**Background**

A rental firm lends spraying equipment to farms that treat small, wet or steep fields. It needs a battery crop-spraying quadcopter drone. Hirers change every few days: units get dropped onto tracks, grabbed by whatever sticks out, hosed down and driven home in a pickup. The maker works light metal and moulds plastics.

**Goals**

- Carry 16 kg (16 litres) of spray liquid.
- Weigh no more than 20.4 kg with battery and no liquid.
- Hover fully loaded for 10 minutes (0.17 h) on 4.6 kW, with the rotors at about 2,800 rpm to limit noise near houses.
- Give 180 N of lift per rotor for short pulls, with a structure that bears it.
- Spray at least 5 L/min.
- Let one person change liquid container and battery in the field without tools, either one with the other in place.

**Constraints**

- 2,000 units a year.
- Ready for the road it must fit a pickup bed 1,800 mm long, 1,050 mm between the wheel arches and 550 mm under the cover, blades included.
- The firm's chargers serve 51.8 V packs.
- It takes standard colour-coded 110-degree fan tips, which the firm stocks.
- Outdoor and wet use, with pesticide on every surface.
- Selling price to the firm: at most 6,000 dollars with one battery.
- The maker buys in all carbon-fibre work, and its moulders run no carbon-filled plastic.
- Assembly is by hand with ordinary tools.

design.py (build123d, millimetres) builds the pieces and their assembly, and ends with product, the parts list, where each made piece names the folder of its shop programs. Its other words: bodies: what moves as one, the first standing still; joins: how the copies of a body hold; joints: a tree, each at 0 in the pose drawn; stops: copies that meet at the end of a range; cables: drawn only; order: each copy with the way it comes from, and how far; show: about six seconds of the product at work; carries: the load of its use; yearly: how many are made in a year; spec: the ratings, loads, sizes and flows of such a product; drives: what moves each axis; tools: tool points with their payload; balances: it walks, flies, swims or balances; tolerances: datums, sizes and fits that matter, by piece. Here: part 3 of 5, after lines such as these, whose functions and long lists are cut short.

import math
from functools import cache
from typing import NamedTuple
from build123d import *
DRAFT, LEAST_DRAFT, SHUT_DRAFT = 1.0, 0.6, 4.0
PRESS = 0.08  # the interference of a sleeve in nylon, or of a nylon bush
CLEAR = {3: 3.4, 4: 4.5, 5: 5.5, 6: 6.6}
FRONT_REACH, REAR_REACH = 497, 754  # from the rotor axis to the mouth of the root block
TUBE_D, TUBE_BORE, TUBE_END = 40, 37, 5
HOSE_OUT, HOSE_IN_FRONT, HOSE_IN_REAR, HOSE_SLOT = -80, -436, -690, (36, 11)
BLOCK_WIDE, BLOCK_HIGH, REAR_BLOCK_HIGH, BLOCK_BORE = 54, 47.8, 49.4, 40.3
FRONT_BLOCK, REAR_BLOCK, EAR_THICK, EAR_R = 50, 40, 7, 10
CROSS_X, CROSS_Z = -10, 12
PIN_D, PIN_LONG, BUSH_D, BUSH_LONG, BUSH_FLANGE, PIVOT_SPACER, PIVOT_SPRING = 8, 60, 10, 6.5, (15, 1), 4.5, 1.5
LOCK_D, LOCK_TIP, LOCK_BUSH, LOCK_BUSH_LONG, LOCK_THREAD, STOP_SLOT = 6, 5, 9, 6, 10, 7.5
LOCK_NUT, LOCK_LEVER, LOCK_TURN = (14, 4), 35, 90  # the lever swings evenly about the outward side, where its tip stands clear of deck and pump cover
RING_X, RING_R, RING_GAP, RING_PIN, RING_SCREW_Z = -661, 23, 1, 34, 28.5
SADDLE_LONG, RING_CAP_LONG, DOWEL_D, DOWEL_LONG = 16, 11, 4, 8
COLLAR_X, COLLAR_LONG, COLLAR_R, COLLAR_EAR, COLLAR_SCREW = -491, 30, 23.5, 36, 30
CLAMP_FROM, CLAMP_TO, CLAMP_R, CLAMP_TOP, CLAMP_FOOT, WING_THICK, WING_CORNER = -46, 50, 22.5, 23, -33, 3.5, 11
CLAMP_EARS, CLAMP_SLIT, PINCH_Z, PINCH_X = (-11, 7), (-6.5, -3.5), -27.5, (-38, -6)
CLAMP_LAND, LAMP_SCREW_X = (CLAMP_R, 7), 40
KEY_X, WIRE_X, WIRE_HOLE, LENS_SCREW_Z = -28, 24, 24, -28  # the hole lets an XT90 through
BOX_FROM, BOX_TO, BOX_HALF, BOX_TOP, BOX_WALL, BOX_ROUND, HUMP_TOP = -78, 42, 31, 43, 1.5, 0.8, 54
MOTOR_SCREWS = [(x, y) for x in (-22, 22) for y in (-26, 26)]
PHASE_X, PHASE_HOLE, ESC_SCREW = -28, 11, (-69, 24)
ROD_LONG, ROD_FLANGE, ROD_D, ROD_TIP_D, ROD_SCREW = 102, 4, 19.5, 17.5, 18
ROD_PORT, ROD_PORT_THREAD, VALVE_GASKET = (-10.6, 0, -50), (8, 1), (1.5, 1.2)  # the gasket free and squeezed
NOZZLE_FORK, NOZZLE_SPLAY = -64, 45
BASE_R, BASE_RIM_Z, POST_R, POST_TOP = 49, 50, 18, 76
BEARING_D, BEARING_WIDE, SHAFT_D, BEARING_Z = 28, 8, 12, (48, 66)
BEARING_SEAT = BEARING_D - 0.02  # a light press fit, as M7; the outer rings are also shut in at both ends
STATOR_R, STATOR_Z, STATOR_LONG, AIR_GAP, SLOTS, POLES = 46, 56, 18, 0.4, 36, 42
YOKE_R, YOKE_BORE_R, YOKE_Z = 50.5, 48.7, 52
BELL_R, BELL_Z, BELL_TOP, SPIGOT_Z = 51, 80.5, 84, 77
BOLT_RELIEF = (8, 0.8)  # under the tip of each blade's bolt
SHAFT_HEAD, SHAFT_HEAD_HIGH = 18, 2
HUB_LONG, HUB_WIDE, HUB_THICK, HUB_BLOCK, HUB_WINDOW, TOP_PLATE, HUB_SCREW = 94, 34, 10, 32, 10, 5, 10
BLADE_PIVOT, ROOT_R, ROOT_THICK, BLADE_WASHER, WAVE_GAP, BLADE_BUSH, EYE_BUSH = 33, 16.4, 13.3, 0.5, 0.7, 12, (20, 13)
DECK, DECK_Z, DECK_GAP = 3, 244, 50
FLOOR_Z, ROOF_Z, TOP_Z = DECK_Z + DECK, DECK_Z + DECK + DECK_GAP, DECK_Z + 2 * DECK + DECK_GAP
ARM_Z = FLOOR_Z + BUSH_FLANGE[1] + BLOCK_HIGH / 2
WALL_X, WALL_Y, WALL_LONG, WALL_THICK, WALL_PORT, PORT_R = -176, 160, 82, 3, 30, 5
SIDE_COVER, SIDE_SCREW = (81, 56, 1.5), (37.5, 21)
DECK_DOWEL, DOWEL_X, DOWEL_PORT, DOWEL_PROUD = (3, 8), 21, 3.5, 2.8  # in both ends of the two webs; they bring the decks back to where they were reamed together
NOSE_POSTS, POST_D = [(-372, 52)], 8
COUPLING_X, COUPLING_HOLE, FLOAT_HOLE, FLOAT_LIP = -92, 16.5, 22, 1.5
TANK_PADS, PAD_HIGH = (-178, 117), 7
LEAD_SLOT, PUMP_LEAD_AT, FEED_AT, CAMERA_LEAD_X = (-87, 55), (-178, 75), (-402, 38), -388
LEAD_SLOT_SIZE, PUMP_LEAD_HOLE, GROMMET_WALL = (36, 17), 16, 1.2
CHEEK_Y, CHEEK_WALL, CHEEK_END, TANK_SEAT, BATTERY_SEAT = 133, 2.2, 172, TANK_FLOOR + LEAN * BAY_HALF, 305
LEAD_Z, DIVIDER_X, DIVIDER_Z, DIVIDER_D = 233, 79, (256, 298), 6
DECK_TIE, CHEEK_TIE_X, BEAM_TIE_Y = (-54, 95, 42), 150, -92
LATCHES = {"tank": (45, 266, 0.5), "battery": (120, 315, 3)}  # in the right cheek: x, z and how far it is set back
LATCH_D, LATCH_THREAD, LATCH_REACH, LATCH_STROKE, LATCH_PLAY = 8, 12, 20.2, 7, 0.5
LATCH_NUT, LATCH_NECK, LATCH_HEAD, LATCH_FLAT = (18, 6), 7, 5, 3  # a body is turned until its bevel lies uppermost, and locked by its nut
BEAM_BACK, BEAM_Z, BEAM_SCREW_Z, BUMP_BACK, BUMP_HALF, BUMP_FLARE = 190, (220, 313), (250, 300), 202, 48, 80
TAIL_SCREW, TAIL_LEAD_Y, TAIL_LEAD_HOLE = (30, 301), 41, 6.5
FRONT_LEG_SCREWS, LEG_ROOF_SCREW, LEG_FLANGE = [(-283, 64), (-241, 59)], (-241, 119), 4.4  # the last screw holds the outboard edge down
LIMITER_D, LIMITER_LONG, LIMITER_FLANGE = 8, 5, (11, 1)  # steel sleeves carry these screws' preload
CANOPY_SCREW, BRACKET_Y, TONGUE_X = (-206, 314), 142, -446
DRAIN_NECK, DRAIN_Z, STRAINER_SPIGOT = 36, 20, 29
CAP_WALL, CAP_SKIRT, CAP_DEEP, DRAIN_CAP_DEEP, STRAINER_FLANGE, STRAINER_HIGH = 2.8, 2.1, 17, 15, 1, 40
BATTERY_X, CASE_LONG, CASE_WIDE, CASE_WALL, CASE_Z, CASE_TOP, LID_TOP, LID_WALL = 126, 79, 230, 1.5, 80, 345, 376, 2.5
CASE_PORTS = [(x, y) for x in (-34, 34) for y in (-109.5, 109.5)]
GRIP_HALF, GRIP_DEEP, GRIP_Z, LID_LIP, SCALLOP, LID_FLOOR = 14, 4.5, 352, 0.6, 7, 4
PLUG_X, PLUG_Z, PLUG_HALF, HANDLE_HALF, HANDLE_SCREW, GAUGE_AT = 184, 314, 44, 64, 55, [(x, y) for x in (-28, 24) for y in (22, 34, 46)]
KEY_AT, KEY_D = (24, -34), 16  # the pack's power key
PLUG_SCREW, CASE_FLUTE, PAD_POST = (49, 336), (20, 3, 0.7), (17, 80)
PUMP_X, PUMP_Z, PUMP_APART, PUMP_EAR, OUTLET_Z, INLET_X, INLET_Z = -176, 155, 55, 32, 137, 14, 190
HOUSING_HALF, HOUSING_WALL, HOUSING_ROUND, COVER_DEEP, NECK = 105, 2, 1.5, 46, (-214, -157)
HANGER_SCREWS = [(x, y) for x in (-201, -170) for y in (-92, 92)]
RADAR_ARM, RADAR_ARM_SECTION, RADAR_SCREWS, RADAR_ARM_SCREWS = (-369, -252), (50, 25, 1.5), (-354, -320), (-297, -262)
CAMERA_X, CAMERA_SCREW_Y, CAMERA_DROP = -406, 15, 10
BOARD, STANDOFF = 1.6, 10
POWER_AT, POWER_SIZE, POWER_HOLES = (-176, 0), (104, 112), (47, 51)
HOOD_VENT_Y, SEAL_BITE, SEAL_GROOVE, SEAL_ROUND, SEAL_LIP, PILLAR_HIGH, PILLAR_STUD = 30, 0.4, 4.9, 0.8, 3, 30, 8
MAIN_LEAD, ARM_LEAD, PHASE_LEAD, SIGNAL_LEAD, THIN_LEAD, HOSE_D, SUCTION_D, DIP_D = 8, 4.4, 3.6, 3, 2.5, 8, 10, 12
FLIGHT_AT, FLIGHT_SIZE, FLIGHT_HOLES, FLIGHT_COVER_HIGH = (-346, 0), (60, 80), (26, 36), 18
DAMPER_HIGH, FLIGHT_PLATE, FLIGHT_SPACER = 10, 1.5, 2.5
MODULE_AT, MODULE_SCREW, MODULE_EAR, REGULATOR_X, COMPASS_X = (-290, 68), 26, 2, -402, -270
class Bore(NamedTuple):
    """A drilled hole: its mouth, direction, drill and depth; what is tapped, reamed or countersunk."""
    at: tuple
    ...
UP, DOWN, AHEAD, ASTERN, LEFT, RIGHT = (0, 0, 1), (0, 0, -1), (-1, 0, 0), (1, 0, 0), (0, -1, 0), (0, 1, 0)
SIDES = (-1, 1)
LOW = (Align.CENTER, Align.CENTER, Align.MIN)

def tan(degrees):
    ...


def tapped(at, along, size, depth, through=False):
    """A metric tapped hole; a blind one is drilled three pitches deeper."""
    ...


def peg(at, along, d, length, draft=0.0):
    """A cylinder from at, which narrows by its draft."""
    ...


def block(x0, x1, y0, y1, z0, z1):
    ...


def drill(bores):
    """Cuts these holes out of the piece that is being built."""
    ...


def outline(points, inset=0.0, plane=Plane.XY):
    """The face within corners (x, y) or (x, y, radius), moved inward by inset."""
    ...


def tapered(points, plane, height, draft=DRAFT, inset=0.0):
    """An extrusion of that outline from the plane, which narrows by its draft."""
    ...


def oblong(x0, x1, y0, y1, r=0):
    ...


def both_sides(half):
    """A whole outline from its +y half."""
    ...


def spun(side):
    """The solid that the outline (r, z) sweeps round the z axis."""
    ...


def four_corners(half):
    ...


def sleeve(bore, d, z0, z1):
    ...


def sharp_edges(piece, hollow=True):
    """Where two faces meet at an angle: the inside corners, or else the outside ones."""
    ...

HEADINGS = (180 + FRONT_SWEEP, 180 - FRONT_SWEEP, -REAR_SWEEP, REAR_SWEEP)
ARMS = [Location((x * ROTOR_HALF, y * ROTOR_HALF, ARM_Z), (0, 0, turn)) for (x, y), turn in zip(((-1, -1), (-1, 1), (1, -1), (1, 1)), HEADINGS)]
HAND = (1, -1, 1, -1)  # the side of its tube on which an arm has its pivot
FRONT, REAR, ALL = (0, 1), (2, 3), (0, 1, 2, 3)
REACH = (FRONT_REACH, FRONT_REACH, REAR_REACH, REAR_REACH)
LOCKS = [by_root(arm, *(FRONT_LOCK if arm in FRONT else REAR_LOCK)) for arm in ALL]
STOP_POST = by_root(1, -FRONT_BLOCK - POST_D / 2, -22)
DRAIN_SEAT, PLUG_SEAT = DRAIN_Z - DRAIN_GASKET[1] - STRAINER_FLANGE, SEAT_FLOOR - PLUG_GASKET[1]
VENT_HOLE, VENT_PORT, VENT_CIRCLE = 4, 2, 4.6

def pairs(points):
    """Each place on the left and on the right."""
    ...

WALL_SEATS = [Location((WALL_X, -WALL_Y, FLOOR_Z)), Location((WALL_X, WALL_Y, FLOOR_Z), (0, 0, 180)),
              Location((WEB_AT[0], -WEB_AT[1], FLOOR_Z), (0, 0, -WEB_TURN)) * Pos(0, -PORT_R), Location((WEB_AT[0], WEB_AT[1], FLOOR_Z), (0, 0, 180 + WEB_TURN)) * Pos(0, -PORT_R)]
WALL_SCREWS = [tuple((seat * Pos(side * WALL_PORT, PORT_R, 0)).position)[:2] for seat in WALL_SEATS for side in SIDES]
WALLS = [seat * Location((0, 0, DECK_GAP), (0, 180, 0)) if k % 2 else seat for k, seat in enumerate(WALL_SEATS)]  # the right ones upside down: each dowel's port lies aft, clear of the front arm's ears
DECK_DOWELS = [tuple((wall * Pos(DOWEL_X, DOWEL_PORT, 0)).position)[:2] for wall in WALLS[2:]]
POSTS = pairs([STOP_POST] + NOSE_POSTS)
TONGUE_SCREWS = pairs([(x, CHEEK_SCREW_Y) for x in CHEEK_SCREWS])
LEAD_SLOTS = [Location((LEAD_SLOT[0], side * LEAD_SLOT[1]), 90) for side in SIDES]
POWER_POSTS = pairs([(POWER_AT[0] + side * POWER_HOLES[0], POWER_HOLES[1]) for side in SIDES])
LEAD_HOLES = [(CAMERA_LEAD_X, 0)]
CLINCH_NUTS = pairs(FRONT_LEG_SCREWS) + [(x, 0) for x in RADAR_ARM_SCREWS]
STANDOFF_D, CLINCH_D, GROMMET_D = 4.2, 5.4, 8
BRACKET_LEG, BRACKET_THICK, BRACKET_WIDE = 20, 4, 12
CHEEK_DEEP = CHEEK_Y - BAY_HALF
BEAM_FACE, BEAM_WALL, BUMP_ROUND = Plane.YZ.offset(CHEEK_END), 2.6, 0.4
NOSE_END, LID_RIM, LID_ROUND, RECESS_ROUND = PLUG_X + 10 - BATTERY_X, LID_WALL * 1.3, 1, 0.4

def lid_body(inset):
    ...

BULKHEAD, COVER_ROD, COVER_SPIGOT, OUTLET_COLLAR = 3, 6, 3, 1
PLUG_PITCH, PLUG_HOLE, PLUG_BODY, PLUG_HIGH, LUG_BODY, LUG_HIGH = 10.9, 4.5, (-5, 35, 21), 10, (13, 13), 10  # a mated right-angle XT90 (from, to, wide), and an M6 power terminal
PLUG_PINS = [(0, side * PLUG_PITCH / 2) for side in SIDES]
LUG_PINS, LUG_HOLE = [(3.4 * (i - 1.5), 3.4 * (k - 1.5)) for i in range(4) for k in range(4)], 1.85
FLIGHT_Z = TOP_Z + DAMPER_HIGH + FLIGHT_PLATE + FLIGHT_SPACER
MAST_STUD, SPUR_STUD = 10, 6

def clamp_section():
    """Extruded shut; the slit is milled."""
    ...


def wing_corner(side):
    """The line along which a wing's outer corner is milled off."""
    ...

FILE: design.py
def clamp_foot_bores():
    """Drilled from below, in the set-up that cuts the slit."""
    return ([tapped((x, 1.5, CLAMP_FOOT), UP, 4, 13, True) for x in (-ROD_SCREW, ROD_SCREW, KEY_X)]
            + [Bore((x, y, CLAMP_TOP - WING_THICK), UP, CLEAR[4], WING_THICK + 0.5) for x, y in MOTOR_SCREWS])


def clamp_jig_bores():
    return ([Bore((x, CLAMP_EARS[0], PINCH_Z), RIGHT, CLEAR[4], CLAMP_SLIT[0] - CLAMP_EARS[0] + 0.5) for x in PINCH_X]
            + [tapped((x, CLAMP_EARS[1], PINCH_Z), LEFT, 4, CLAMP_EARS[1] - CLAMP_SLIT[1] + 0.5, True) for x in PINCH_X]
            + [tapped((LAMP_SCREW_X, side * CLAMP_LAND[0], 0), (0, -side, 0), 3, CLAMP_LAND[0] - TUBE_D / 2 + 0.8, True) for side in SIDES]
            + [Bore((WIRE_X, 0, CLAMP_TOP), DOWN, WIRE_HOLE, 7), tapped((CLAMP_TO, 1.5, LENS_SCREW_Z), AHEAD, 4, 9)])


@cache
def make_tube_clamp():
    with BuildPart() as clamp:
        extrude(Plane.YZ.offset(CLAMP_FROM) * clamp_section(), CLAMP_TO - CLAMP_FROM, dir=ASTERN)
        add(block(CLAMP_FROM, CLAMP_TO, *CLAMP_SLIT, CLAMP_FOOT, -15), mode=Mode.SUBTRACT)
        for side in SIDES:
            extrude(outline(wing_corner(side) + [(CLAMP_TO, side * BOX_HALF)], plane=Plane.XY.offset(CLAMP_TOP)), WING_THICK, dir=DOWN, mode=Mode.SUBTRACT)
        drill(clamp_foot_bores() + clamp_jig_bores())
    return clamp.part


@cache
def box_body(inset):
    with BuildPart() as body:
        add(tapered(oblong(BOX_FROM, BOX_TO, -BOX_HALF, BOX_HALF, 6), Plane.XY.offset(CLAMP_TOP - inset), BOX_TOP - CLAMP_TOP, 1.5, inset))
        add(tapered(oblong(BOX_FROM + 6, -BELL_R - 2, -19, 19, 4), Plane.XY.offset(BOX_TOP - 4), HUMP_TOP - BOX_TOP + 4 - inset, 2, inset))
    return body.part


def box_bores():
    return [Bore((x, y, BOX_TOP), DOWN, CLEAR[4], BOX_TOP - CLAMP_TOP + 1) for x, y in MOTOR_SCREWS] + [Bore((x, y, BOX_TOP), DOWN, CLEAR[3], BOX_WALL + 1) for x, y in pairs([ESC_SCREW])]


@cache
def box_casting():
    """Open below; the speed controller is potted into it. The ring on top centres the motor and shuts its bearings in."""
    with BuildPart() as box:
        add(box_body(0))
        add(box_body(BOX_WALL), mode=Mode.SUBTRACT)
        fillet(sharp_edges(box.part), BOX_ROUND)
        for x, y in MOTOR_SCREWS:  # each boss runs into the wall beside it
            to_wall = Plane((x, y, BOX_TOP), x_dir=(0, y, 0), z_dir=DOWN)
            add(tapered(oblong(-4.3, 12, -4.3, 4.3, 4.2), to_wall, BOX_TOP - CLAMP_TOP) & box_body(BOX_WALL / 3))
        fillet(sharp_edges(box.part), BOX_WALL / 3)
        add(spun([(11.8, BOX_TOP - 1), (BEARING_D / 2 - 0.1, BOX_TOP - 1), (BEARING_D / 2 - 0.25, BEARING_Z[0] - 0.2), (12.1, BEARING_Z[0] - 0.2)]))
        add([peg((x, y, CLAMP_TOP), UP, 4, 12, 2) for x, y in MOTOR_SCREWS], mode=Mode.SUBTRACT)
        add(peg((PHASE_X, 0, BOX_TOP), DOWN, PHASE_HOLE, BOX_WALL), mode=Mode.SUBTRACT)
    return box.part


@cache
def make_controller_box():
    with BuildPart() as box:
        add(box_casting())
        drill(box_bores())
    return box.part


LENS_FLANGE, LENS_WALL = 3, 2


def lens_body(inset):
    """Along z; its flange lies on z = 0."""
    return spun([(0, -inset), (20.5 - inset, -inset), (20 - inset, 8 - inset, 3.5 - inset), (0, 9 - inset)])


def lens_bores():
    """The tips of the two side screws enter the tabs."""
    return [Bore((0, side * TUBE_D / 2, LAMP_SCREW_X - CLAMP_TO), (0, -side, 0), CLEAR[3], 3) for side in SIDES]


@cache
def lens_moulding():
    with BuildPart() as lens:
        add(lens_body(0))
        add(tapered(oblong(LENS_SCREW_Z - 7, -17, -10, 10, 3), Plane.XY, LENS_FLANGE, 3))
        with PolarLocations(12, 12):  # prisms that spread the light
            add(tapered(oblong(-5, 5, -0.9, 0.9), Plane.XY.offset(7.6), 2, 12))
        add(lens_body(LENS_WALL), mode=Mode.SUBTRACT)
        spigot = spun([(18.55, 0.5), (19.9, 0.5), (19.73, -15), (18.72, -15)])
        add([spigot & block(-25, 25, -25, 25, -3, 1), spigot & tapered(oblong(-6, 6, -25, 25), Plane.XY.offset(-2), -13, 3)])
        with Locations((LENS_SCREW_Z, -1.5)):
            Cylinder(CLEAR[4] / 2 + 0.15, 2 * LENS_FLANGE, mode=Mode.SUBTRACT)
    return lens.part


@cache
def make_lamp_lens():
    with BuildPart() as lens:
        add(lens_moulding())
        drill(lens_bores())
    return lens.part


ROD_THREAD = (12, 1.25, 24)


ROD_WEB_Z = ROD_PORT[2] + 7


def rod_room(grow=0.0):
    """The dry upper half is cored out."""
    return spun([(0, 1), (10.5 + grow, 1), (10.4 + grow, -ROD_FLANGE), (7 + grow, -20), (6.4 + grow, ROD_WEB_Z + 3 - grow), (0, ROD_WEB_Z + 3 - grow)])


def rod_passage():
    d, pitch, _ = ROD_THREAD
    return peg((0, 0, -ROD_LONG), UP, d - pitch - 0.3, ROD_LONG + ROD_WEB_Z, LEAST_DRAFT)


def rod_bores():
    """For the valve and the hose's elbow, and a drain for the dry half."""
    (d, pitch, deep), (port, fine) = ROD_THREAD, ROD_PORT_THREAD
    return [Bore((0, 0, -ROD_LONG), UP, d - pitch, deep + 6, d, deep + 1.5, pitch), Bore(ROD_PORT, ASTERN, port - fine, 10, port, 8.6, fine), Bore((ROD_D / 2 + 0.5, 0, ROD_WEB_Z + 4.6), AHEAD, 3, 5)]


@cache
def rod_moulding():
    """Hangs from z = 0. The hose's elbow screws into the flat on its side, and the liquid runs down its lower half."""
    x, _, z = ROD_PORT
    with BuildPart() as rod:
        add(tapered(oblong(-ROD_SCREW - 6, ROD_SCREW + 6, -14, 14, 6), Plane.XY, -ROD_FLANGE, 2))
        add(spun([(0, -1), (13.4, -1), (13.3, -ROD_FLANGE - 1), (ROD_D / 2, -20), (ROD_TIP_D / 2, -ROD_LONG), (0, -ROD_LONG)]))
        add(tapered(oblong(x + 0.12, -4, -5.5, 5.5, 1), Plane.XY.offset(z - 6), 4 - z, -LEAST_DRAFT))
        add([rod_room(), rod_passage()], mode=Mode.SUBTRACT)
        add([peg((side * ROD_SCREW, 1.5, 0), DOWN, CLEAR[4] + 0.3, ROD_FLANGE) for side in SIDES], mode=Mode.SUBTRACT)
    return rod.part


@cache
def make_drop_rod():
    with BuildPart() as rod:
        add(rod_moulding())
        drill(rod_bores())
    return rod.part


# ---------------------------------------------------------------- motor and hub (in the arm's frame)

BEARING_TOP = BEARING_Z[1] + BEARING_WIDE
LIP_R, BASE_FLOOR, BOSS_TOP = 12.5, 2.4, 52
AIR_HOLE, AIR_HOLES = 7, [(-8, 34), (8, 34)]  # beside the box; cooling air comes in and water runs out


def base_bores():
    return [tapped((x, y, BOX_TOP), UP, 4, BOSS_TOP - BOX_TOP, True) for x, y in MOTOR_SCREWS]


@cache
def base_casting(stock):
    """With stock, the raw casting; without, as turned."""
    lean = 0.35 * bool(stock)
    bore, post = BEARING_SEAT / 2 - stock, POST_R + stock
    with BuildPart() as base:
        add(spun([(bore, BOX_TOP - stock), (40 - 2 * stock, BOX_TOP - stock), (BASE_R - 0.1, BASE_RIM_Z - 2.5), (BASE_R, BASE_RIM_Z + 1), (BASE_R - 2.2, BASE_RIM_Z + 1), (BASE_R - 2.4, BASE_RIM_Z - 1, 1), (39.4, BOX_TOP + BASE_FLOOR, 2),
                  (POST_R + 2.6, BOX_TOP + BASE_FLOOR, 1.5), (POST_R + 2.2, STATOR_Z + stock), (post + lean, STATOR_Z + stock), (post, POST_TOP + stock), (LIP_R - stock - lean / 4, POST_TOP + stock),
                  (LIP_R - stock, BEARING_TOP - stock), (bore - lean * 1.5, BEARING_TOP - stock)]))
        add([peg((x, y, BOX_TOP + 1), UP, 8, BOSS_TOP - BOX_TOP - 1, 2) for x, y in MOTOR_SCREWS])
        with PolarLocations(29, 6, 30):  # ribs
            add(tapered(oblong(-10, 14, -1.1, 1.1), Plane.XY.offset(BOX_TOP + 2), 4, 3))
        add(peg((PHASE_X, 0, BOX_TOP - 1), UP, PHASE_HOLE, 5), mode=Mode.SUBTRACT)
        add([peg((x, y, BOX_TOP - 1), UP, AIR_HOLE, 5) for x, y in pairs(AIR_HOLES)], mode=Mode.SUBTRACT)
    return base.part


@cache
def make_motor_base():
    with BuildPart() as base:
        add(base_casting(0))
        drill(base_bores())
    return base.part


HUB_SCREWS = [(x * HUB_SCREW, y * HUB_SCREW) for x in SIDES for y in SIDES]
SPIGOT_R, BELL_HUB_R, BELL_PAD_R, BELL_LEAD_IN = YOKE_BORE_R - 0.03, 8, 19, 0.6


def bell_bores():
    return [tapped((x, y, BELL_TOP), DOWN, 4, BELL_TOP - SPIGOT_Z, True) for x, y in HUB_SCREWS]


@cache
def bell_casting(stock):
    """With stock, the raw casting; without, as turned."""
    lean, bore = 0.15 * bool(stock), SHAFT_D / 2 - stock * 1.6
    with BuildPart() as bell:
        add(spun([(bore - lean, BELL_TOP), (BELL_R - 0.1, BELL_TOP), (BELL_R, BELL_Z - stock), (SPIGOT_R + stock + lean, BELL_Z - stock), (SPIGOT_R + stock, SPIGOT_Z), (SPIGOT_R - 1.8, SPIGOT_Z), (SPIGOT_R - 2.1, BELL_TOP - 2.2, 1),
                  (BELL_PAD_R + 0.3, BELL_TOP - 2.2, 1), (BELL_PAD_R, SPIGOT_Z), (BELL_HUB_R + 0.2, SPIGOT_Z), (BELL_HUB_R, BEARING_TOP - stock), (bore, BEARING_TOP - stock)]))
        with PolarLocations(33, 12):  # vanes draw air up the slots, and drive it out between the magnets
            add(tapered(oblong(-15, 14.5, -1, 1), Plane.XY.offset(BELL_TOP - 1), -4.6, 3))
        add([peg((side * BLADE_PIVOT, 0, BELL_TOP), DOWN, *BOLT_RELIEF, 30) for side in SIDES], mode=Mode.SUBTRACT)
    return bell.part


@cache
def make_motor_bell():
    with BuildPart() as bell:
        add(bell_casting(0))
        chamfer(bell.edges().group_by(Axis.Z)[0].sort_by(SortBy.RADIUS)[0], BELL_LEAD_IN)
        drill(bell_bores())
    return bell.part


SHAFT_FOOT, END_SCREW = BEARING_Z[0] + 0.3, 5


def shaft_side():
    """From the foot to the head, as (r, z). The end screw clamps bell, inner rings and spacer against the head; the shaft carries no torque."""
    r, head = SHAFT_D / 2, SHAFT_HEAD / 2
    top = BELL_TOP + SHAFT_HEAD_HIGH
    return [(r - 0.5, SHAFT_FOOT), (r, SHAFT_FOOT + 0.5), (r, BELL_TOP), (head, BELL_TOP), (head, top - 0.5), (head - 0.5, top)]


def shaft_bores():
    return [tapped((0, 0, SHAFT_FOOT), UP, END_SCREW, 11)]


@cache
def make_motor_shaft():
    with BuildPart() as shaft:
        side = shaft_side()
        add(spun([(0, side[0][1]), *side, (0, side[-1][1])]))
        drill(shaft_bores())
    return shaft.part


SPACER_LONG, INNER_SPACER, OUTER_SPACER = BEARING_Z[1] - BEARING_Z[0] - BEARING_WIDE, (12.2, 16), (25, 27.8)


def spacer(bore, d):
    with BuildPart() as ring:
        Cylinder(d / 2, SPACER_LONG, align=LOW)
        Hole(bore / 2)
    return ring.part


@cache
def make_inner_spacer():
    return spacer(*INNER_SPACER)


@cache
def make_outer_spacer():
    return spacer(*OUTER_SPACER)


BLADE_GAP = ROOT_THICK + 2 * BLADE_WASHER + WAVE_GAP
HUB_HIGH, HUB_RECESS, HUB_BORE = HUB_THICK + BLADE_GAP, (SHAFT_HEAD + 0.05, SHAFT_HEAD_HIGH + 0.5), 8
HUB_OUTLINE = [(x * a / 2, y * b / 2, r) for x, y, order in ((1, 1, 1), (-1, 1, -1), (-1, -1, 1), (1, -1, -1)) for a, b, r in ((HUB_LONG, 25, 11), (HUB_BLOCK, HUB_WIDE, 20))[::order]]


def hub_bores():
    return ([Bore((x, y, HUB_HIGH), DOWN, CLEAR[4], HUB_HIGH + 1) for x, y in HUB_SCREWS] + [Bore((0, 0, HUB_HIGH), DOWN, HUB_BORE, HUB_HIGH + 1)]
            + [tapped((side * BLADE_PIVOT, 0, HUB_THICK), DOWN, 6, HUB_THICK, True) for side in SIDES])


@cache
def make_propeller_hub():
    with BuildPart() as hub:
        extrude(outline(HUB_OUTLINE), HUB_HIGH, dir=UP)
        add([block(side * HUB_BLOCK / 2, side * HUB_LONG, -HUB_WIDE, HUB_WIDE, HUB_THICK, HUB_HIGH) for side in SIDES], mode=Mode.SUBTRACT)
        with Locations((0, 0, HUB_THICK)), PolarLocations(0, 2, angular_range=180):  # two windows leave a post for each screw
            Box(HUB_LONG, HUB_WINDOW, BLADE_GAP, align=LOW, mode=Mode.SUBTRACT)
        Cylinder(HUB_RECESS[0] / 2, HUB_RECESS[1], align=LOW, mode=Mode.SUBTRACT)
        drill(hub_bores())
    return hub.part


def hub_plate_bores():
    """Countersunk for ISO 10642."""
    return ([Bore((x, y, TOP_PLATE), DOWN, CLEAR[4], TOP_PLATE + 1, countersink=9) for x, y in HUB_SCREWS]
            + [Bore((side * BLADE_PIVOT, 0, TOP_PLATE), DOWN, CLEAR[6], TOP_PLATE + 1, countersink=13.5) for side in SIDES])


@cache
def hub_plate_blank():
    with BuildSketch() as plate:
        add(outline(HUB_OUTLINE))
        Circle(HUB_BORE / 2, mode=Mode.SUBTRACT)
    return plate.sketch


@cache
def make_hub_plate():
    with BuildPart() as plate:
        extrude(hub_plate_blank(), TOP_PLATE, dir=UP)
        drill(hub_plate_bores())
    return plate.part


# ---------------------------------------------------------------- standard parts

def hexagon(flats, z0, z1):
    return Solid.extrude(Face(Wire.make_polygon([Vector(flats / math.sqrt(3), 0, z0).rotate(Axis.Z, 60 * k) for k in range(6)])), Vector(0, 0, z1 - z0))


@cache
def make_screw(standard, d, length):
    with BuildPart() as screw:
        if standard == "ISO4762":
            r, top, key = {3: 2.75, 4: 3.5}[d], d, {3: 2.5, 4: 3}[d]
            head = [(d / 2, 0), (r, 0), (r, top - 0.1 * d), (r - 0.1 * d, top)]
        elif standard == "ISO7380":
            r, top, key = 0.95 * d, 0.55 * d, {3: 2, 4: 2.5, 5: 3}[d]
            head = [(d / 2, 0), (r, 0), (r, 0.08 * d), (0.75 * r, 0.36 * d), (0.42 * r, top)]
        elif standard == "ISO10642":
            top, key = 0, {4: 2.5, 6: 4}[d]
            head = [(d / 2, -0.62 * d), (1.12 * d, 0)]
        else:
            top, key, head = 0, 2, [(d / 2, 0)]
        add(spun([(0, -length), (0.38 * d, -length), (d / 2, 0.12 * d - length), *head, (0, top)]))
        add(hexagon(key, top - 0.35 * d, top), mode=Mode.SUBTRACT)
    return screw.part


@cache
def make_nut(d, flats, high, collar_high=0):
    with BuildPart() as nut:
        add(hexagon(flats, 0, high))
        if collar_high:
            Cylinder(0.47 * flats, collar_high, align=LOW)
        Hole(d / 2)
    return nut.part


@cache
def make_ring(bore, d, high):
    """Washers, bushes, spacers, gaskets and bearing rings."""
    with BuildPart() as ring:
        Cylinder(d / 2, high, align=LOW)
        Hole(bore / 2)
    return ring.part


def bought(*solids, less=()):
    with BuildPart() as unit:
        for solid in solids:
            add(solid)
        for solid in less:
            add(solid, mode=Mode.SUBTRACT)
    return unit.part


def rounded_block(x0, x1, y0, y1, z0, z1, r=3):
    return tapered(oblong(x0, x1, y0, y1, r), Plane.XY.offset(z0), z1 - z0, 0)


def make_pivot_bolt():
    return bought(spun([(0, -PIN_LONG - 11), (3, -PIN_LONG - 11), (3, -PIN_LONG), (PIN_D / 2 - 0.7, -PIN_LONG), (PIN_D / 2 - 0.02, 1.2 - PIN_LONG), (PIN_D / 2 - 0.02, 0), (6.5, 0), (6.5, 5), (6, 5.5), (0, 5.5)]), less=[hexagon(4, 2, 6)])


def make_bush(bores, d, long):
    """With a lead-in at both ends, outside and inside; bores: at its foot and its top."""
    (foot, top), r = (bore / 2 for bore in bores), d / 2
    return bought(spun([(foot + 0.3, 0), (r - 0.3, 0), (r, 0.5), (r, long - 0.5), (r - 0.3, long), (top + 0.3, long), (top, long - 0.3), (foot, 0.3)]))


def make_pivot_bush():
    """Its flange lies on z = 0, and has a lead-in for the edge of the deck."""
    bore, r, (flange, thick) = PIN_D / 2 + 0.015, BUSH_D / 2, BUSH_FLANGE
    return bought(spun([(bore, 0.3 - BUSH_LONG), (bore + 0.3, -BUSH_LONG), (r - 0.3, -BUSH_LONG), (r, 0.5 - BUSH_LONG), (r, 0), (flange / 2, 0), (flange / 2, thick - 0.4), (flange / 2 - 0.7, thick), (bore + 0.3, thick), (bore, thick - 0.3)]))


def make_limiter():
    flange, thick = LIMITER_FLANGE
    return bought(sleeve(4.3, LIMITER_D, -LIMITER_LONG, 0), sleeve(4.3, flange, 0, thick))


def make_tube_liner():
    """It covers the cut end of an arm's tube, where the leads go in."""
    r = TUBE_BORE / 2
    return bought(spun([(r - 1.5, -6), (r, -6), (r, 0), (TUBE_D / 2 - 0.2, 0), (TUBE_D / 2 - 0.2, 1), (r - 1.5, 1, 0.9)]))


def make_socket_grommet():
    """The tank's socket floats in it, 2 mm each way."""
    r, rim, top = FLOAT_HOLE / 2, FLOAT_HOLE / 2 + GROMMET_WALL, DECK + FLOAT_LIP
    return bought(spun([(8, -FLOAT_LIP), (r - 0.5, -FLOAT_LIP), (rim, -0.3), (rim, 0), (r, 0), (r, DECK), (rim, DECK), (rim, DECK + 0.3), (r - 0.5, top), (8, top)]))


def make_lead_bush():
    bore = PUMP_LEAD_HOLE - 3
    return bought(sleeve(bore, PUMP_LEAD_HOLE + PRESS, 0.1, DECK), sleeve(bore, PUMP_LEAD_HOLE + 2.5, DECK, DECK + 1))


def make_damper():
    return bought(spun([(0, -DECK), (1.5, -DECK), (1.5, 0), (5, 0), (5, 1.5), (3.5, 4), (3.5, 6), (5, DAMPER_HIGH - 1.5), (5, DAMPER_HIGH), (0, DAMPER_HIGH)]), less=[peg((0, 0, DAMPER_HIGH), DOWN, 3, 5)])


def make_deck_post():
    return bought(peg((0, 0, 0), UP, POST_D, DECK_GAP), less=[peg((0, 0, 0), UP, 4, 14), peg((0, 0, DECK_GAP), DOWN, 4, 14)])


def make_clinch_nut():
    return bought(sleeve(4, 7.9, 0, 2), sleeve(4, CLINCH_D, -0.9, 0))


def make_standoff():
    return make_ring(3, STANDOFF_D, STANDOFF)


def make_grommet():
    r, rim = GROMMET_D / 2, GROMMET_D / 2 + 1.4
    return bought(spun([(2.2, -1.4), (r, -1.4), (rim, -0.5), (rim, 0), (r, 0), (r, DECK), (rim, DECK), (rim, DECK + 0.5), (r, DECK + 1.4), (2.2, DECK + 1.4)]))


def make_slot_grommet():
    def slot(grow, z0, z1):
        long, wide = (v / 2 + grow for v in LEAD_SLOT_SIZE)
        return rounded_block(-long, long, -wide, wide, z0, z1, wide)

    return bought(slot(0, 0, DECK), slot(GROMMET_WALL, -GROMMET_WALL, 0), slot(GROMMET_WALL, DECK, DECK + GROMMET_WALL), less=[slot(-GROMMET_WALL, -5, 10)])


def hose_slot(grow=0.0):
    """Through the underside of an arm's tube."""
    long, wide = (v / 2 + grow for v in HOSE_SLOT)
    return rounded_block(-long, long, -wide, wide, -25, -10, wide - 0.1)


def make_hose_grommet():
    """It lines a slot in the tube, and follows the tube's curve."""
    wall = lambda bore, d: Rot(0, 90, 0) * sleeve(bore, d, -HOSE_SLOT[0], HOSE_SLOT[0])
    lips = [hose_slot(GROMMET_WALL) & wall(*sizes) for sizes in ((TUBE_BORE - 2, TUBE_BORE), (TUBE_D, TUBE_D + 2))]
    return bought(hose_slot() & wall(TUBE_BORE, TUBE_D), *lips, less=[hose_slot(-GROMMET_WALL)])


def make_lead_tie(wide, high):
    """A cable tie on an adhesive base at z = 0; the leads run along x."""
    loop = lambda inset: tapered(oblong(inset - wide / 2, wide / 2 - inset, inset, high - inset, 3.5 - inset), Plane.YZ.offset(-1.8), 3.6, 0)
    return bought(block(-6, 6, -6, 6, 0, 1), loop(0), less=[loop(1)])


def make_vent():
    return bought(peg((0, 0, 0), UP, 12, 0.3))


def make_board_pillar():
    return bought(hexagon(5.5, 0, PILLAR_HIGH), peg((0, 0, 0), DOWN, 3, PILLAR_STUD), less=[peg((0, 0, PILLAR_HIGH), DOWN, 3, 8)])


def make_tank_pad():
    return bought(spun([(0, 0), (10, 0), (8.4, -PAD_HIGH), (0, -PAD_HIGH)]))


# ---------------------------------------------------------------- bought units

PLUNGER_STROKE, PLUNGER_FOOT, LEVER_THICK = 6, -9, 4
LOCK_SINK = (REAR_BLOCK_HIGH - BLOCK_HIGH) / 2  # a rear pin meets its bush this much sooner


def make_plunger_body():
    """Screwed in from below; z = 0 is the deck's lower face."""
    neck = -LOCK_NUT[1] - 1
    return bought(hexagon(12, PLUNGER_FOOT + LOCK_SINK, neck), peg((0, 0, neck), UP, LOCK_THREAD, DECK - 0.1 - neck), less=[peg((0, 0, PLUNGER_FOOT), UP, LOCK_D + 0.06, 15)])


def make_plunger_pin():
    """Its taper wedges into the bush and leaves no play. A quarter turn of the lever draws it out over a cam in the body; let go, it springs back. The cam is left out"""
    tip, low = DECK + PLUNGER_STROKE - 0.5, PLUNGER_FOOT + LOCK_SINK - LEVER_THICK
    pin = spun([(0, low), (6, low), (6, low + LEVER_THICK), (LOCK_D / 2, low + LEVER_THICK), (LOCK_D / 2, DECK + BUSH_FLANGE[1]), (LOCK_TIP / 2, tip - 0.4), (LOCK_TIP / 2 - 0.6, tip), (0, tip)])
    return bought(pin, rounded_block(0, LOCK_LEVER, -2.5, 2.5, low, low + LEVER_THICK, 2), rounded_block(LOCK_LEVER - 12, LOCK_LEVER, -2.5, 2.5, low, -3, 2))


def make_latch_body():
    """A flat in its bore keeps the bolt from turning."""
    top = LATCH_NECK + LATCH_HEAD
    bore = peg((0, 0, top), DOWN, LATCH_D + 0.06, top + CHEEK_DEEP) - block(LATCH_FLAT + 0.03, LATCH_D, -LATCH_D, LATCH_D, LATCH_NECK, top)
    return bought(hexagon(14, LATCH_NECK, top), peg((0, 0, LATCH_NECK), DOWN, LATCH_THREAD, LATCH_NECK + CHEEK_DEEP), less=[bore])


def make_latch_bolt():
    """Bevelled on its +x side, which lies uppermost, as the flat on its knob shows; its full underside holds."""
    r, top = LATCH_D / 2, LATCH_NECK + LATCH_HEAD
    bolt = spun([(0, -LATCH_REACH), (r, -LATCH_REACH), (r, top), *[(x, top + z) for x, z in ((5, 0), (5, 3), (8, 5), (8, 8), (7, 9), (0, 9))]])
    flats = [block(LATCH_FLAT, r, -r, r, LATCH_NECK - LATCH_STROKE - 0.5, top), block(6.5, 9, -9, 9, top, top + 9)]
    return bought(bolt.split(Plane((0.4 - r, 0, -LATCH_REACH), z_dir=(tan(31), 0, -1)), Keep.BOTTOM), less=flats)


def arm_tube(reach, block_long, hose_in):
    start = -reach - block_long + 1
    cuts = [peg((CROSS_X - reach, -25, z), RIGHT, CLEAR[4], 50) for z in (-CROSS_Z, CROSS_Z)] + [peg((KEY_X, 1.5, -25), UP, 4.2, 10)]
    cuts += [Pos(x, 0) * hose_slot() for x in (HOSE_OUT, hose_in)]
    cuts += [peg((COLLAR_X, 0, -25), UP, 8, 50), peg((RING_X, -25, 0), RIGHT, DOWEL_D + 0.05, 50)] if reach == REAR_REACH else []
    r, bore, long = TUBE_D / 2, TUBE_BORE / 2, TUBE_END - start
    return bought(Plane((start, 0, 0), z_dir=ASTERN) * spun([(bore, 0), (r - 0.6, 0), (r, 1), (r, long - 1), (r - 0.6, long), (bore, long)]), less=cuts)


def make_front_tube():
    return arm_tube(FRONT_REACH, FRONT_BLOCK, HOSE_IN_FRONT)


def make_rear_tube():
    return arm_tube(REAR_REACH, REAR_BLOCK, HOSE_IN_REAR)


def make_stator():
    z0, z1 = STATOR_Z, STATOR_Z + STATOR_LONG
    with BuildPart() as stator:
        add(sleeve(2 * POST_R + 0.05, 66, z0, z1))
        with PolarLocations(0, SLOTS):
            add(block(32, STATOR_R - 0.1, -1.7, 1.7, z0, z1))
        add(spun(oblong(33.5, 44, z0 - 3, z1 + 3, 2.5)))
    return stator.part


def make_magnet_ring():
    with BuildPart() as ring:
        add(sleeve(2 * YOKE_BORE_R, 2 * YOKE_R, YOKE_Z, BELL_Z))
        with PolarLocations(0, POLES):
            add(block(STATOR_R + AIR_GAP, YOKE_BORE_R + 0.5, -2.9, 2.9, STATOR_Z, STATOR_Z + STATOR_LONG))
    return ring.part


ESC_ENDS, ESC_Z = (-73, 8), (CLAMP_TOP + 1.5, BOX_TOP - BOX_WALL)


def make_speed_controller():
    (x, y), top = ESC_SCREW, ESC_Z[1]
    ears = rounded_block(x - 3.5, x + 3.5, -y - 3.5, y + 3.5, top - 6, top)
    return bought(rounded_block(*ESC_ENDS, -20.5, 20.5, *ESC_Z), ears, *[peg((-62.5, side * 7.5, top), UP, 12, 10) for side in SIDES], less=[peg((*at, top), DOWN, 3, 6) for at in pairs([ESC_SCREW])])


def make_lamp_board():
    return bought(peg((0, 0, -2), UP, 37.05, 1.6), *[peg((6 * math.cos(k), 6 * math.sin(k), -0.4), UP, 5, 3) for k in (0, math.tau / 3, -math.tau / 3)])


def make_mast_antenna():
    return bought(spun([(0, -11), (MAST_STUD / 2, -11), (MAST_STUD / 2, 0), (12, 0), (11.5, 41, 2), (0, 41)]))


def make_rod_antenna():
    return bought(spun([(0, -9), (SPUR_STUD / 2, -9), (SPUR_STUD / 2, 0), (5.5, 0), (5.5, 20), (3.7, 109, 2), (0, 109)]))


VALVE_Z, NUT_Z = -15, (-36, -59)


def make_drip_valve():
    """Hangs from z = 0, where it seats on its gasket."""
    d, _, deep = ROD_THREAD
    stem = spun([(0, deep), (d / 2, deep), (d / 2, 0), (13, 0), (13, -2), (8, -3), (8, NUT_Z[0] - 12), (0, NUT_Z[0] - 12)])
    diaphragm = Plane((0, 0, VALVE_Z), z_dir=AHEAD) * spun([(0, -14), (6, -14), (10, -9), (10, 10), (16, 11), (16, 23), (12, 28), (0, 28)])
    grips = [Plane((0, 0, VALVE_Z), z_dir=AHEAD) * Rot(0, 0, 45 * k) * block(14, 17.2, -1.5, 1.5, 12, 22) for k in range(8)]
    return bought(stem, diaphragm, *grips, less=[peg((0, 0, 30), DOWN, 4, 90)])


HOSE_KNEE, HOSE_SLANT, HOSE_SOCKET = 10, 45, 20


def make_hose_elbow():
    """Its stud points to +x from the rod's flat; the hose is pushed into the collet, and held there."""
    knee, way = Vector(-HOSE_KNEE, 0, 0), Vector(-1, 0, tan(HOSE_SLANT)).normalized()
    nut = Plane((0, 0, 0), z_dir=AHEAD) * hexagon(11, 0, 3.5)
    return bought(peg((6, 0, 0), AHEAD, ROD_PORT_THREAD[0], 6 + HOSE_KNEE), nut, Pos(knee) * Solid.make_sphere(6.8), peg(knee, way, 13, HOSE_SOCKET),
                  less=[peg((6, 0, 0), AHEAD, 4.4, 7 + HOSE_KNEE), peg(knee - way, way, 4.6, 8), peg(knee + way * 6, way, HOSE_D, HOSE_SOCKET)])


def branch(side):
    return Location((0, 0, NOZZLE_FORK), (180 + side * NOZZLE_SPLAY, 0, 0))


def make_twin_head():
    nut = spun([(0, NUT_Z[0]), (14, NUT_Z[0]), (14, NUT_Z[1] + 2), (9, NUT_Z[1]), (9, NOZZLE_FORK - 4), (0, NOZZLE_FORK - 6)])
    wings = block(-2.5, 2.5, -18, 18, NUT_Z[1] + 3, NUT_Z[0] - 1)
    return bought(nut, wings, *[branch(side) * peg((0, 0, 0), UP, 16, 30) for side in SIDES],
                  less=[peg((0, 0, NUT_Z[0]), DOWN, 16, 12), peg((0, 0, NUT_Z[0]), DOWN, 4, NUT_Z[0] - NOZZLE_FORK + 2), *[branch(side) * peg((0, 0, 0), UP, 3.6, 31) for side in SIDES]])


def make_nozzle_cap():
    return bought(spun([(0, 18), (15, 18), (15, 32), (11, 39), (0, 39)]), block(-2.5, 2.5, -19, 19, 22, 36), block(-19, 19, -2.5, 2.5, 22, 36), less=[peg((0, 0, 18), UP, 16, 12), peg((0, 0, 30), UP, 15, 2), peg((0, 0, 18), UP, 10, 30)])


def make_fan_tip():
    return bought(spun([(1.8, 30), (7.5, 30), (7.5, 32), (5, 32), (5, 41), (3.5, 43), (0.5, 43), (1.8, 40)]), less=[block(-6, 6, -0.6, 0.6, 41.8, 44)])


def make_vent_valve():
    return bought(spun([(0, -1.4), (5, -1), (7.5, 0), (VENT_HOLE / 2, 0), (VENT_HOLE / 2, CAP_WALL), (2.7, CAP_WALL), (2, CAP_WALL + 1.4), (0, CAP_WALL + 1.8)]))


def make_strainer():
    return bought(spun([(0, 0), (DRAIN_NECK / 2, 0), (DRAIN_NECK / 2, STRAINER_FLANGE), (STRAINER_SPIGOT / 2, STRAINER_FLANGE), (STRAINER_SPIGOT / 2, 7), (13, 9), (13, 26), (5, 29), (5, STRAINER_HIGH), (4, STRAINER_HIGH), (4, 27), (12, 24), (12, 2), (0, 2)]))


SOCKET_TOP, PASSAGE, PLUG_NOSE = 268, 8, 12


def make_tank_plug():
    """Self-closing; z = 0 is its flange."""
    bore, nose, shoulder, tip = PASSAGE / 2, PLUG_NOSE / 2, SOCKET_TOP + 2 - PLUG_SEAT, FLOOR_Z + 5 - PLUG_SEAT
    return bought(spun([(bore, 22), (5, 22), (5, 14), (8, 14), (8, 0), (12, 0), (12, -5), (11, -5), (11, shoulder + 5), (8, shoulder), (nose, shoulder), (nose, tip + 2), (bore + 0.6, tip), (bore, tip)]))


METER_TOP, METER_Z, SENSOR_AT = DECK_Z - FLOAT_LIP - 8, 168, (0, 13, 198)


def make_tank_socket():
    """Its funnel finds the plug from 4 mm off centre."""
    bore, room = PASSAGE / 2, PLUG_NOSE / 2 + 0.05
    return bought(spun([(room, SOCKET_TOP - 4), (9, SOCKET_TOP), (10, SOCKET_TOP), (10, FLOOR_Z + 4.5), (13, FLOOR_Z + 4.5), (13, FLOOR_Z + FLOAT_LIP), (8, FLOOR_Z + FLOAT_LIP), (8, METER_TOP - 10), (bore, METER_TOP - 10), (bore, FLOOR_Z + 3), (room, FLOOR_Z + 3)]))


def make_flow_meter():
    body = spun([(0, METER_TOP - 1), (10, METER_TOP - 1), (10, 214), (10.8, 213), (10.8, 184), (7, 182), (7, METER_Z - 6), (0, METER_Z - 6)])
    return bought(body, peg((0, -17, METER_Z), RIGHT, 11, 34), peg(SENSOR_AT, LEFT, 13, 8),
                  less=[peg(SENSOR_AT, LEFT, 8, SENSOR_AT[1]), peg((0, 0, METER_TOP), DOWN, 16, 11), peg((0, 0, METER_TOP), DOWN, PASSAGE, METER_TOP - METER_Z + 2), peg((0, -20, METER_Z), RIGHT, 7, 40)])

PUMP_PAD, PUMP_FLANGE, PUMP_LONG, MANIFOLD_AT = 2, 3, 128, 78
PUMP_FOOT = BULKHEAD / 2 + PUMP_PAD


def make_pump():
    """A diaphragm pump on the left of the middle wall, about its own axis."""
    foot, outlet, inlet = -PUMP_FOOT, OUTLET_Z - PUMP_Z, INLET_Z - PUMP_Z
    ears = [(0, k * PUMP_EAR) for k in SIDES]
    flange = Plane.XZ.offset(PUMP_FOOT) * rounded_block(-7, 7, -PUMP_EAR - 6, PUMP_EAR + 6, 0, PUMP_FLANGE, 6)
    head = tapered(oblong(-26, 26, -26, 26, 9), Plane.XZ.offset(74), PUMP_LONG - 74, 0)
    ports = [peg((0, -PUMP_LONG, outlet), LEFT, 14, 20), peg((INLET_X, -116, 20), UP, 12, inlet - 14), peg((INLET_X, -116, inlet), RIGHT, 8, 116 - MANIFOLD_AT - 2)]
    room = [peg((0, -10, 0), LEFT, 30.4, 52), peg((0, -6, 0), LEFT, 6.05, 86), peg((0, -79.8, 0), LEFT, 19, 9)]
    return bought(peg((0, foot, 0), LEFT, 44, 71), flange, head, *ports, less=[*room, peg((0, -PUMP_LONG - 20, outlet), RIGHT, 10, 9), *[peg((x, foot, z), LEFT, CLEAR[4], PUMP_FLANGE) for x, z in ears]])


def make_pump_rotor():
    return bought(peg((0, -6.2, 0), LEFT, 6, 85.6), peg((0, -10.2, 0), LEFT, 29.6, 51.6), peg((1.2, -80.2, 0), LEFT, 15, 8))


def make_manifold():
    """Pushed onto the inlets of two pumps."""
    ports = [peg((side * PUMP_APART / 2, 0, 0), LEFT, 13, 16) for side in SIDES]
    return bought(peg((-PUMP_APART / 2 - 7, 0, 0), ASTERN, 14, PUMP_APART + 14), *ports, peg((0, 0, 0), ASTERN, 11, PUMP_APART / 2 + 12), less=[peg((side * PUMP_APART / 2, -2, 0), LEFT, 8, 15) for side in SIDES])


def make_elbow():
    return bought(peg((0, 8, 0), LEFT, 10, 8), peg((0, 0, 0), LEFT, 14, 18), peg((0, -11, 0), UP, 13, 24))


def make_terrain_radar():
    return bought(rounded_block(-367, -307, -32, 32, -6, 0, 5), rounded_block(-364, -310, -29, 29, -18, -6, 5), less=[peg((x, 0, 0), DOWN, 4, 10) for x in RADAR_SCREWS])


def make_nose_sensor():
    side = [(-32, 0, 2), (-30, -34, 2), (-4, -36, 3), (0, -44, 2), (21, -44, 2), (23, -32), (31, -27, 2), (31, 0, 2)]
    lenses = [peg((-33, y, -17), ASTERN, d, 4) for y, d in ((-26, 16), (0, 20), (26, 16))]
    return bought(tapered(side, Plane.XZ.offset(-42), 84, 0), less=[*lenses, *[peg((0, y, 0), DOWN, 4, 10) for y in (-CAMERA_SCREW_Y, CAMERA_SCREW_Y)]])


def make_level_sensor():
    """Its prism lies in the outlet line, which runs dry only when the tank is empty."""
    return bought(spun([(0, -10.5), (2.5, -8.5), (4, -8.5), (4, 0), (4.5, 0), (4.5, 10), (0, 10)]), hexagon(12, 0, 4))


def make_module(long, wide, high):
    fins = [block(-long / 2 + 4, long / 2 - 4, y - 0.7, y + 0.7, high - 3, high) for y in range(4 - wide // 2, wide // 2 - 3, 4)]
    ears = rounded_block(-MODULE_SCREW - 4, MODULE_SCREW + 4, -5, 5, 0, MODULE_EAR)
    return bought(rounded_block(-long / 2, long / 2, -wide / 2, wide / 2, 0, high - 3), ears, *fins, less=[peg((side * MODULE_SCREW, 0, 0), UP, CLEAR[3], MODULE_EAR) for side in SIDES])


def make_compass():
    return bought(spun([(0, 0), (6, 0), (6, 10), (4, 11), (4, 43), (29, 46, 1.5), (29, 50, 1.5), (14, 55), (0, 55)]), less=[peg((0, 0, 0), UP, 4, 9)])


SOCKET_X = (PLUG_X - 10, BUMP_BACK - BEAM_WALL)
BLADES_Y = (-24, -14, 14, 24)
PLUG_INSERTS = [((PLUG_SCREW[0], side * (PLUG_HALF - 3.1), PLUG_SCREW[1]), (0, -side, 0)) for side in SIDES]


def make_battery_socket():
    """The aircraft's half, whose blades are dead once the pack is lifted."""
    side = [(PLUG_X - 6, PLUG_Z - 1), (PLUG_X + 4, PLUG_Z - 1), (PLUG_X + 4, PLUG_Z + 13), (PLUG_X + 2, PLUG_Z + 15), (PLUG_X - 4, PLUG_Z + 15), (PLUG_X - 6, PLUG_Z + 13)]
    blades = [tapered(side, Plane.XZ.offset(1 - y), -2, 0) for y in BLADES_Y]
    return bought(rounded_block(*SOCKET_X, -35.5, 35.5, 276, 308, 2), rounded_block(SOCKET_X[0], SOCKET_X[1] - 3, -34, 34, 308, PLUG_Z - 0.5, 2), *blades,
                  less=[peg((SOCKET_X[1], side * TAIL_SCREW[0], TAIL_SCREW[1]), AHEAD, 4, 10) for side in SIDES])


def make_battery_plug():
    """The pack's half."""
    x = PLUG_X - BATTERY_X
    mouths = [oblong(x - 7.3, x + 5.3, y - 2.3, y + 2.3) for y in BLADES_Y]
    slots = [tapered(mouth, Plane.XY.offset(PLUG_Z + 2.5), high, draft) for mouth in mouths for high, draft in ((15.5, 0), (-2.1, -30))]
    front, half = CASE_LONG / 2 + 0.05, PLUG_HALF - 3.3
    # The lip fills the gap in the lid's rim from wall to wall, is bedded there in sealant, and presses the gasket.
    lip = [block(front - 4, front + 4, -PLUG_HALF - 2, PLUG_HALF + 2, CASE_TOP, CASE_TOP + 3) & lid_body(LID_WALL), block(front, front + 4, -half, half, CASE_TOP - 4, CASE_TOP)]
    return bought(rounded_block(front, NOSE_END - 3.1, 3.1 - PLUG_HALF, PLUG_HALF - 3.1, PLUG_Z + 0.5, CASE_TOP - 0.5, 2.5), *lip, less=slots + [peg(at, way, 3, 7) for at, way in PLUG_INSERTS])


def make_tail_lamp():
    body = tapered(both_sides([(BUMP_BACK + 11, 38, 4), (BUMP_BACK, 46)]), Plane.XY.offset(291), 20, 0)
    holes = [peg((BUMP_BACK + x, side * TAIL_SCREW[0], TAIL_SCREW[1]), ASTERN, d, 12) for side in SIDES for x, d in ((0, CLEAR[4]), (6, 8))]
    return bought(body, less=holes)


CELL_TOP, STACK_HALF = CASE_TOP - 6, 108.3


def make_cell_stack():
    """Fourteen pouch cells side by side, between two end plates."""
    return bought(block(-34, 34, -104, 104, CASE_Z, CELL_TOP - 6).cut(*[block(side * 29, side * 35, k * 100, k * 105, CASE_Z, CELL_TOP) for side in SIDES for k in SIDES]),
                  block(-11, 25, -STACK_HALF, STACK_HALF, CASE_Z, CELL_TOP - 6), *[block(-28, 28, y - 6.4, y + 6.4, CELL_TOP - 6, CELL_TOP) for y in [14.2 * (k - 6.5) for k in range(14)]])


# Foam pads press on the stack all round: long, high and thick when free
SIDE_PAD, END_PAD, TOP_PAD = (190, 235, 5), (36, 235, 7), (20, 30, 10)


def make_pad(long, high, thick):
    return bought(block(-long / 2, long / 2, -high / 2, high / 2, 0, thick))


def make_power_key():
    return bought(spun([(0, 0), (KEY_D / 2, 0), (KEY_D / 2, 0.6), (5, 0.6), (4, 1.1), (0, 1.3)]))


def make_battery_manager():
    return bought(rounded_block(-33, 27, -58, 58, CELL_TOP, CELL_TOP + 16), *[peg((*at, CELL_TOP + 16), UP, 3, 16) for at in GAUGE_AT])


def make_battery_handle():
    half = [(HANDLE_HALF - 23, 6), (HANDLE_HALF - 17, 0), (HANDLE_HALF, 0), (HANDLE_HALF, 8, 2), (HANDLE_HALF - 17, 10, 20)]
    return bought(tapered(half + [(-y, *rest) for y, *rest in reversed(half)], Plane.YZ.offset(-10), 20, 0), less=[peg((0, side * HANDLE_SCREW, 0), UP, 4, 7) for side in SIDES])


def make_arm_plug():
    """A mated XT90 pair that lies on the board, its leads toward +x; the chamfered side keys it."""
    start, end, wide = PLUG_BODY
    section = [(-wide / 2, 0), (wide / 2 - 3, 0), (wide / 2, 3), (wide / 2, PLUG_HIGH - 3), (wide / 2 - 3, PLUG_HIGH), (-wide / 2, PLUG_HIGH)]
    return bought(tapered(section, Plane.YZ.offset(start), end - start, 0), *[peg((*at, 0), DOWN, PLUG_HOLE - 0.3, 3) for at in PLUG_PINS])


def make_battery_lug():
    """A power terminal with the lead's ring lug screwed on."""
    r = LUG_BODY[0] / 2
    return bought(block(-r, r, -r, r, 0, 6), *[peg((*at, 0), DOWN, 1.4, 2.5) for at in LUG_PINS], block(-r, 9, -6, 6, 6, 7.5), peg((7, 0, LUG_HIGH), ASTERN, 9, 7), peg((0, 0, 7.5), UP, 10, 5))


# ---------------------------------------------------------------- where every copy goes

def seat(at, way, frame=Location()):
    """The place of a screw, nut or washer that bears on the work at this point and stands out that way."""
    return frame * Location(Plane(Vector(*at), z_dir=Vector(way)))


def seats(places, z, way):
    return [seat((x, y, z), way) for x, y in places]


def each_arm(places, arms=ALL):
    return [ARMS[arm] * at for arm in arms for at in places]


ROOTS = [ARMS[arm] * Location((-REACH[arm], 0, 0), (0 if HAND[arm] > 0 else 180, 0, 0)) for arm in ALL]
RINGS = [ARMS[arm] * Location((RING_X, 0, 0), (0 if HAND[arm] > 0 else 180, 0, 0)) for arm in REAR]
HUBS = each_arm([Location((0, 0, BELL_TOP), (0, 0, 90))])
BLADE_SEATS = [hub * Rot(0, 0, turn) * Pos(BLADE_PIVOT, 0, HUB_THICK) for hub in HUBS for turn in (0, 180)]
BLADES = [at * Pos(0, 0, WAVE_GAP + BLADE_WASHER + ROOT_THICK / 2) for at in BLADE_SEATS]
NOZZLES = each_arm([Pos(0, 0, CLAMP_FOOT - ROD_LONG - VALVE_GASKET[1])])
FORKS = [at * Rot(0, 0, 90 - heading) for at, heading in zip(NOZZLES, HEADINGS)]  # each pair of nozzles is set fore and aft
LENS = Location(Plane((CLAMP_TO, 0, 0), x_dir=UP, z_dir=ASTERN))
PACK, HOUSING = Pos(BATTERY_X, 0, 0), Pos(PUMP_X, 0, 0)
PACK_SEATS = [PACK * at for at in seats(CASE_PORTS, CASE_TOP + LID_FLOOR, UP) + seats(pairs([(0, HANDLE_SCREW)]), LID_TOP - LID_WALL, DOWN)]
PUMP_SIDES = [HOUSING, HOUSING * Rot(0, 0, 180)]
PUMPS = [half * Pos(side * PUMP_APART / 2, 0, PUMP_Z) for half in PUMP_SIDES for side in SIDES]
POWER, FLIGHT = Pos(*POWER_AT, DECK_Z + STANDOFF), Pos(*FLIGHT_AT, FLIGHT_Z)
HOOD = Pos(*POWER_AT, 0)
LATCH_SEATS = [Location(Plane((x, CHEEK_Y + back, z), x_dir=UP, z_dir=RIGHT)) for x, z, back in LATCHES.values()]
LOCK_SEATS = [Location((x, y, DECK_Z), (0, 0, math.copysign(90, y) + LOCK_TURN / 2)) for x, y in LOCKS]
KNUCKLE_FACES = ((ARM_Z - BLOCK_HIGH / 2, DOWN), (ARM_Z + BLOCK_HIGH / 2, UP))
SIDE_COVERS = [at * Location((0, 0, DECK_GAP / 2), (90, 0, 0)) for at in WALL_SEATS[:2]]
BRACKETED = [at for at in WALL_SCREWS[:4] if at[0] < WALL_X]
SLOPE = tan(LEAST_DRAFT)
NECK_ROOF = DECK_Z - 1 - HOUSING_WALL - 0.8 + SLOPE * (abs(HANGER_SCREWS[0][1]) - BULKHEAD / 2) - 0.04
LEG_SEATS = [seat((x, y, DECK_Z - LEG_FLANGE - 0.04 - SLOPE * (x + 260)), DOWN) for x, y in pairs(FRONT_LEG_SCREWS + [STOP_POST])]
ROOF_SEATS = [seat((x, y, DECK_Z - LEG_FLANGE - 0.04 + SLOPE * (x + 260)), DOWN) for x, y in pairs([LEG_ROOF_SCREW])]
CANOPY_OUT, CANOPY_WASHER = 150.2, 2

PLACES = {
    "Lower deck": [Pos(0, 0, DECK_Z)],
    "Upper deck": [Pos(0, 0, ROOF_Z)],
    "Deck wall": WALLS,
    "Deck dowel": [seat((*at, z), way) * Pos(0, 0, DOWEL_PROUD - DECK_DOWEL[1]) for at in DECK_DOWELS for z, way in ((FLOOR_Z, DOWN), (ROOF_Z, UP))],
    "Side cover": SIDE_COVERS,
    "Side cover screw": [at * Pos(x, y, SIDE_COVER[2]) for at in SIDE_COVERS for x, y in four_corners(SIDE_SCREW)],
    "Deck post": [Pos(*at, FLOOR_Z) for at in POSTS],
    "Lower deck screw, thread lock": seats(WALL_SCREWS + POSTS[2:] + TONGUE_SCREWS, DECK_Z, DOWN),
    "Upper deck screw, thread lock": seats([at for at in WALL_SCREWS if at not in BRACKETED] + POSTS + TONGUE_SCREWS, TOP_Z, UP),
    "Clinch nut": seats(CLINCH_NUTS, FLOOR_Z, UP),
    "Standoff": seats(POWER_POSTS, DECK_Z, UP),
    "Grommet": seats(LEAD_HOLES, DECK_Z, UP) + seats(pairs([FEED_AT]), ROOF_Z, UP),
    "Lead bush": seats(pairs([PUMP_LEAD_AT]), DECK_Z, UP),
    "Slot grommet": [Pos(0, 0, DECK_Z) * at for at in LEAD_SLOTS],
    "Deck tie": [Location((DECK_TIE[0], side * DECK_TIE[1], DECK_Z), (180, 0, -side * DECK_TIE[2])) for side in SIDES],
    "Cheek tie": [Location((CHEEK_TIE_X, side * (CHEEK_Y - CHEEK_WALL), LEAD_Z), (side * 90, 0, 0)) for side in SIDES],
    "Beam tie": [Location(Plane((BEAM_BACK - BEAM_WALL, BEAM_TIE_Y, LEAD_Z), x_dir=RIGHT, z_dir=AHEAD))],
    "Tank pad": seats(pairs([TANK_PADS]), TOP_Z, DOWN),
    "Canopy bracket": [Location((CANOPY_SCREW[0], side * BRACKET_Y, TOP_Z), (0, 0, 90 - 90 * side)) for side in SIDES],
    "Bracket screw": seats(BRACKETED, TOP_Z + BRACKET_THICK, UP),
    "Canopy": [Location()],
    "Canopy washer": [seat((CANOPY_SCREW[0], side * y, CANOPY_SCREW[1]), (0, side, 0)) for y in (BRACKET_Y + BRACKET_THICK, CANOPY_OUT - 0.3) for side in SIDES],
    "Canopy screw": [seat((CANOPY_SCREW[0], side * (CANOPY_OUT - 0.3 + CANOPY_WASHER), CANOPY_SCREW[1]), (0, side, 0)) for side in SIDES],
    "Left cheek": [Location()], "Right cheek": [Location()], "Tail beam": [Location()], "Battery socket": [Location()], "Tail lamp": [Location()],
    "Divider": [Pos(DIVIDER_X, 0, z) for z in DIVIDER_Z],
    "Latch body": LATCH_SEATS, "Latch bolt": LATCH_SEATS,
    "Latch nut": [seat((x, CHEEK_Y, z), RIGHT) for x, z, _ in LATCHES.values()],
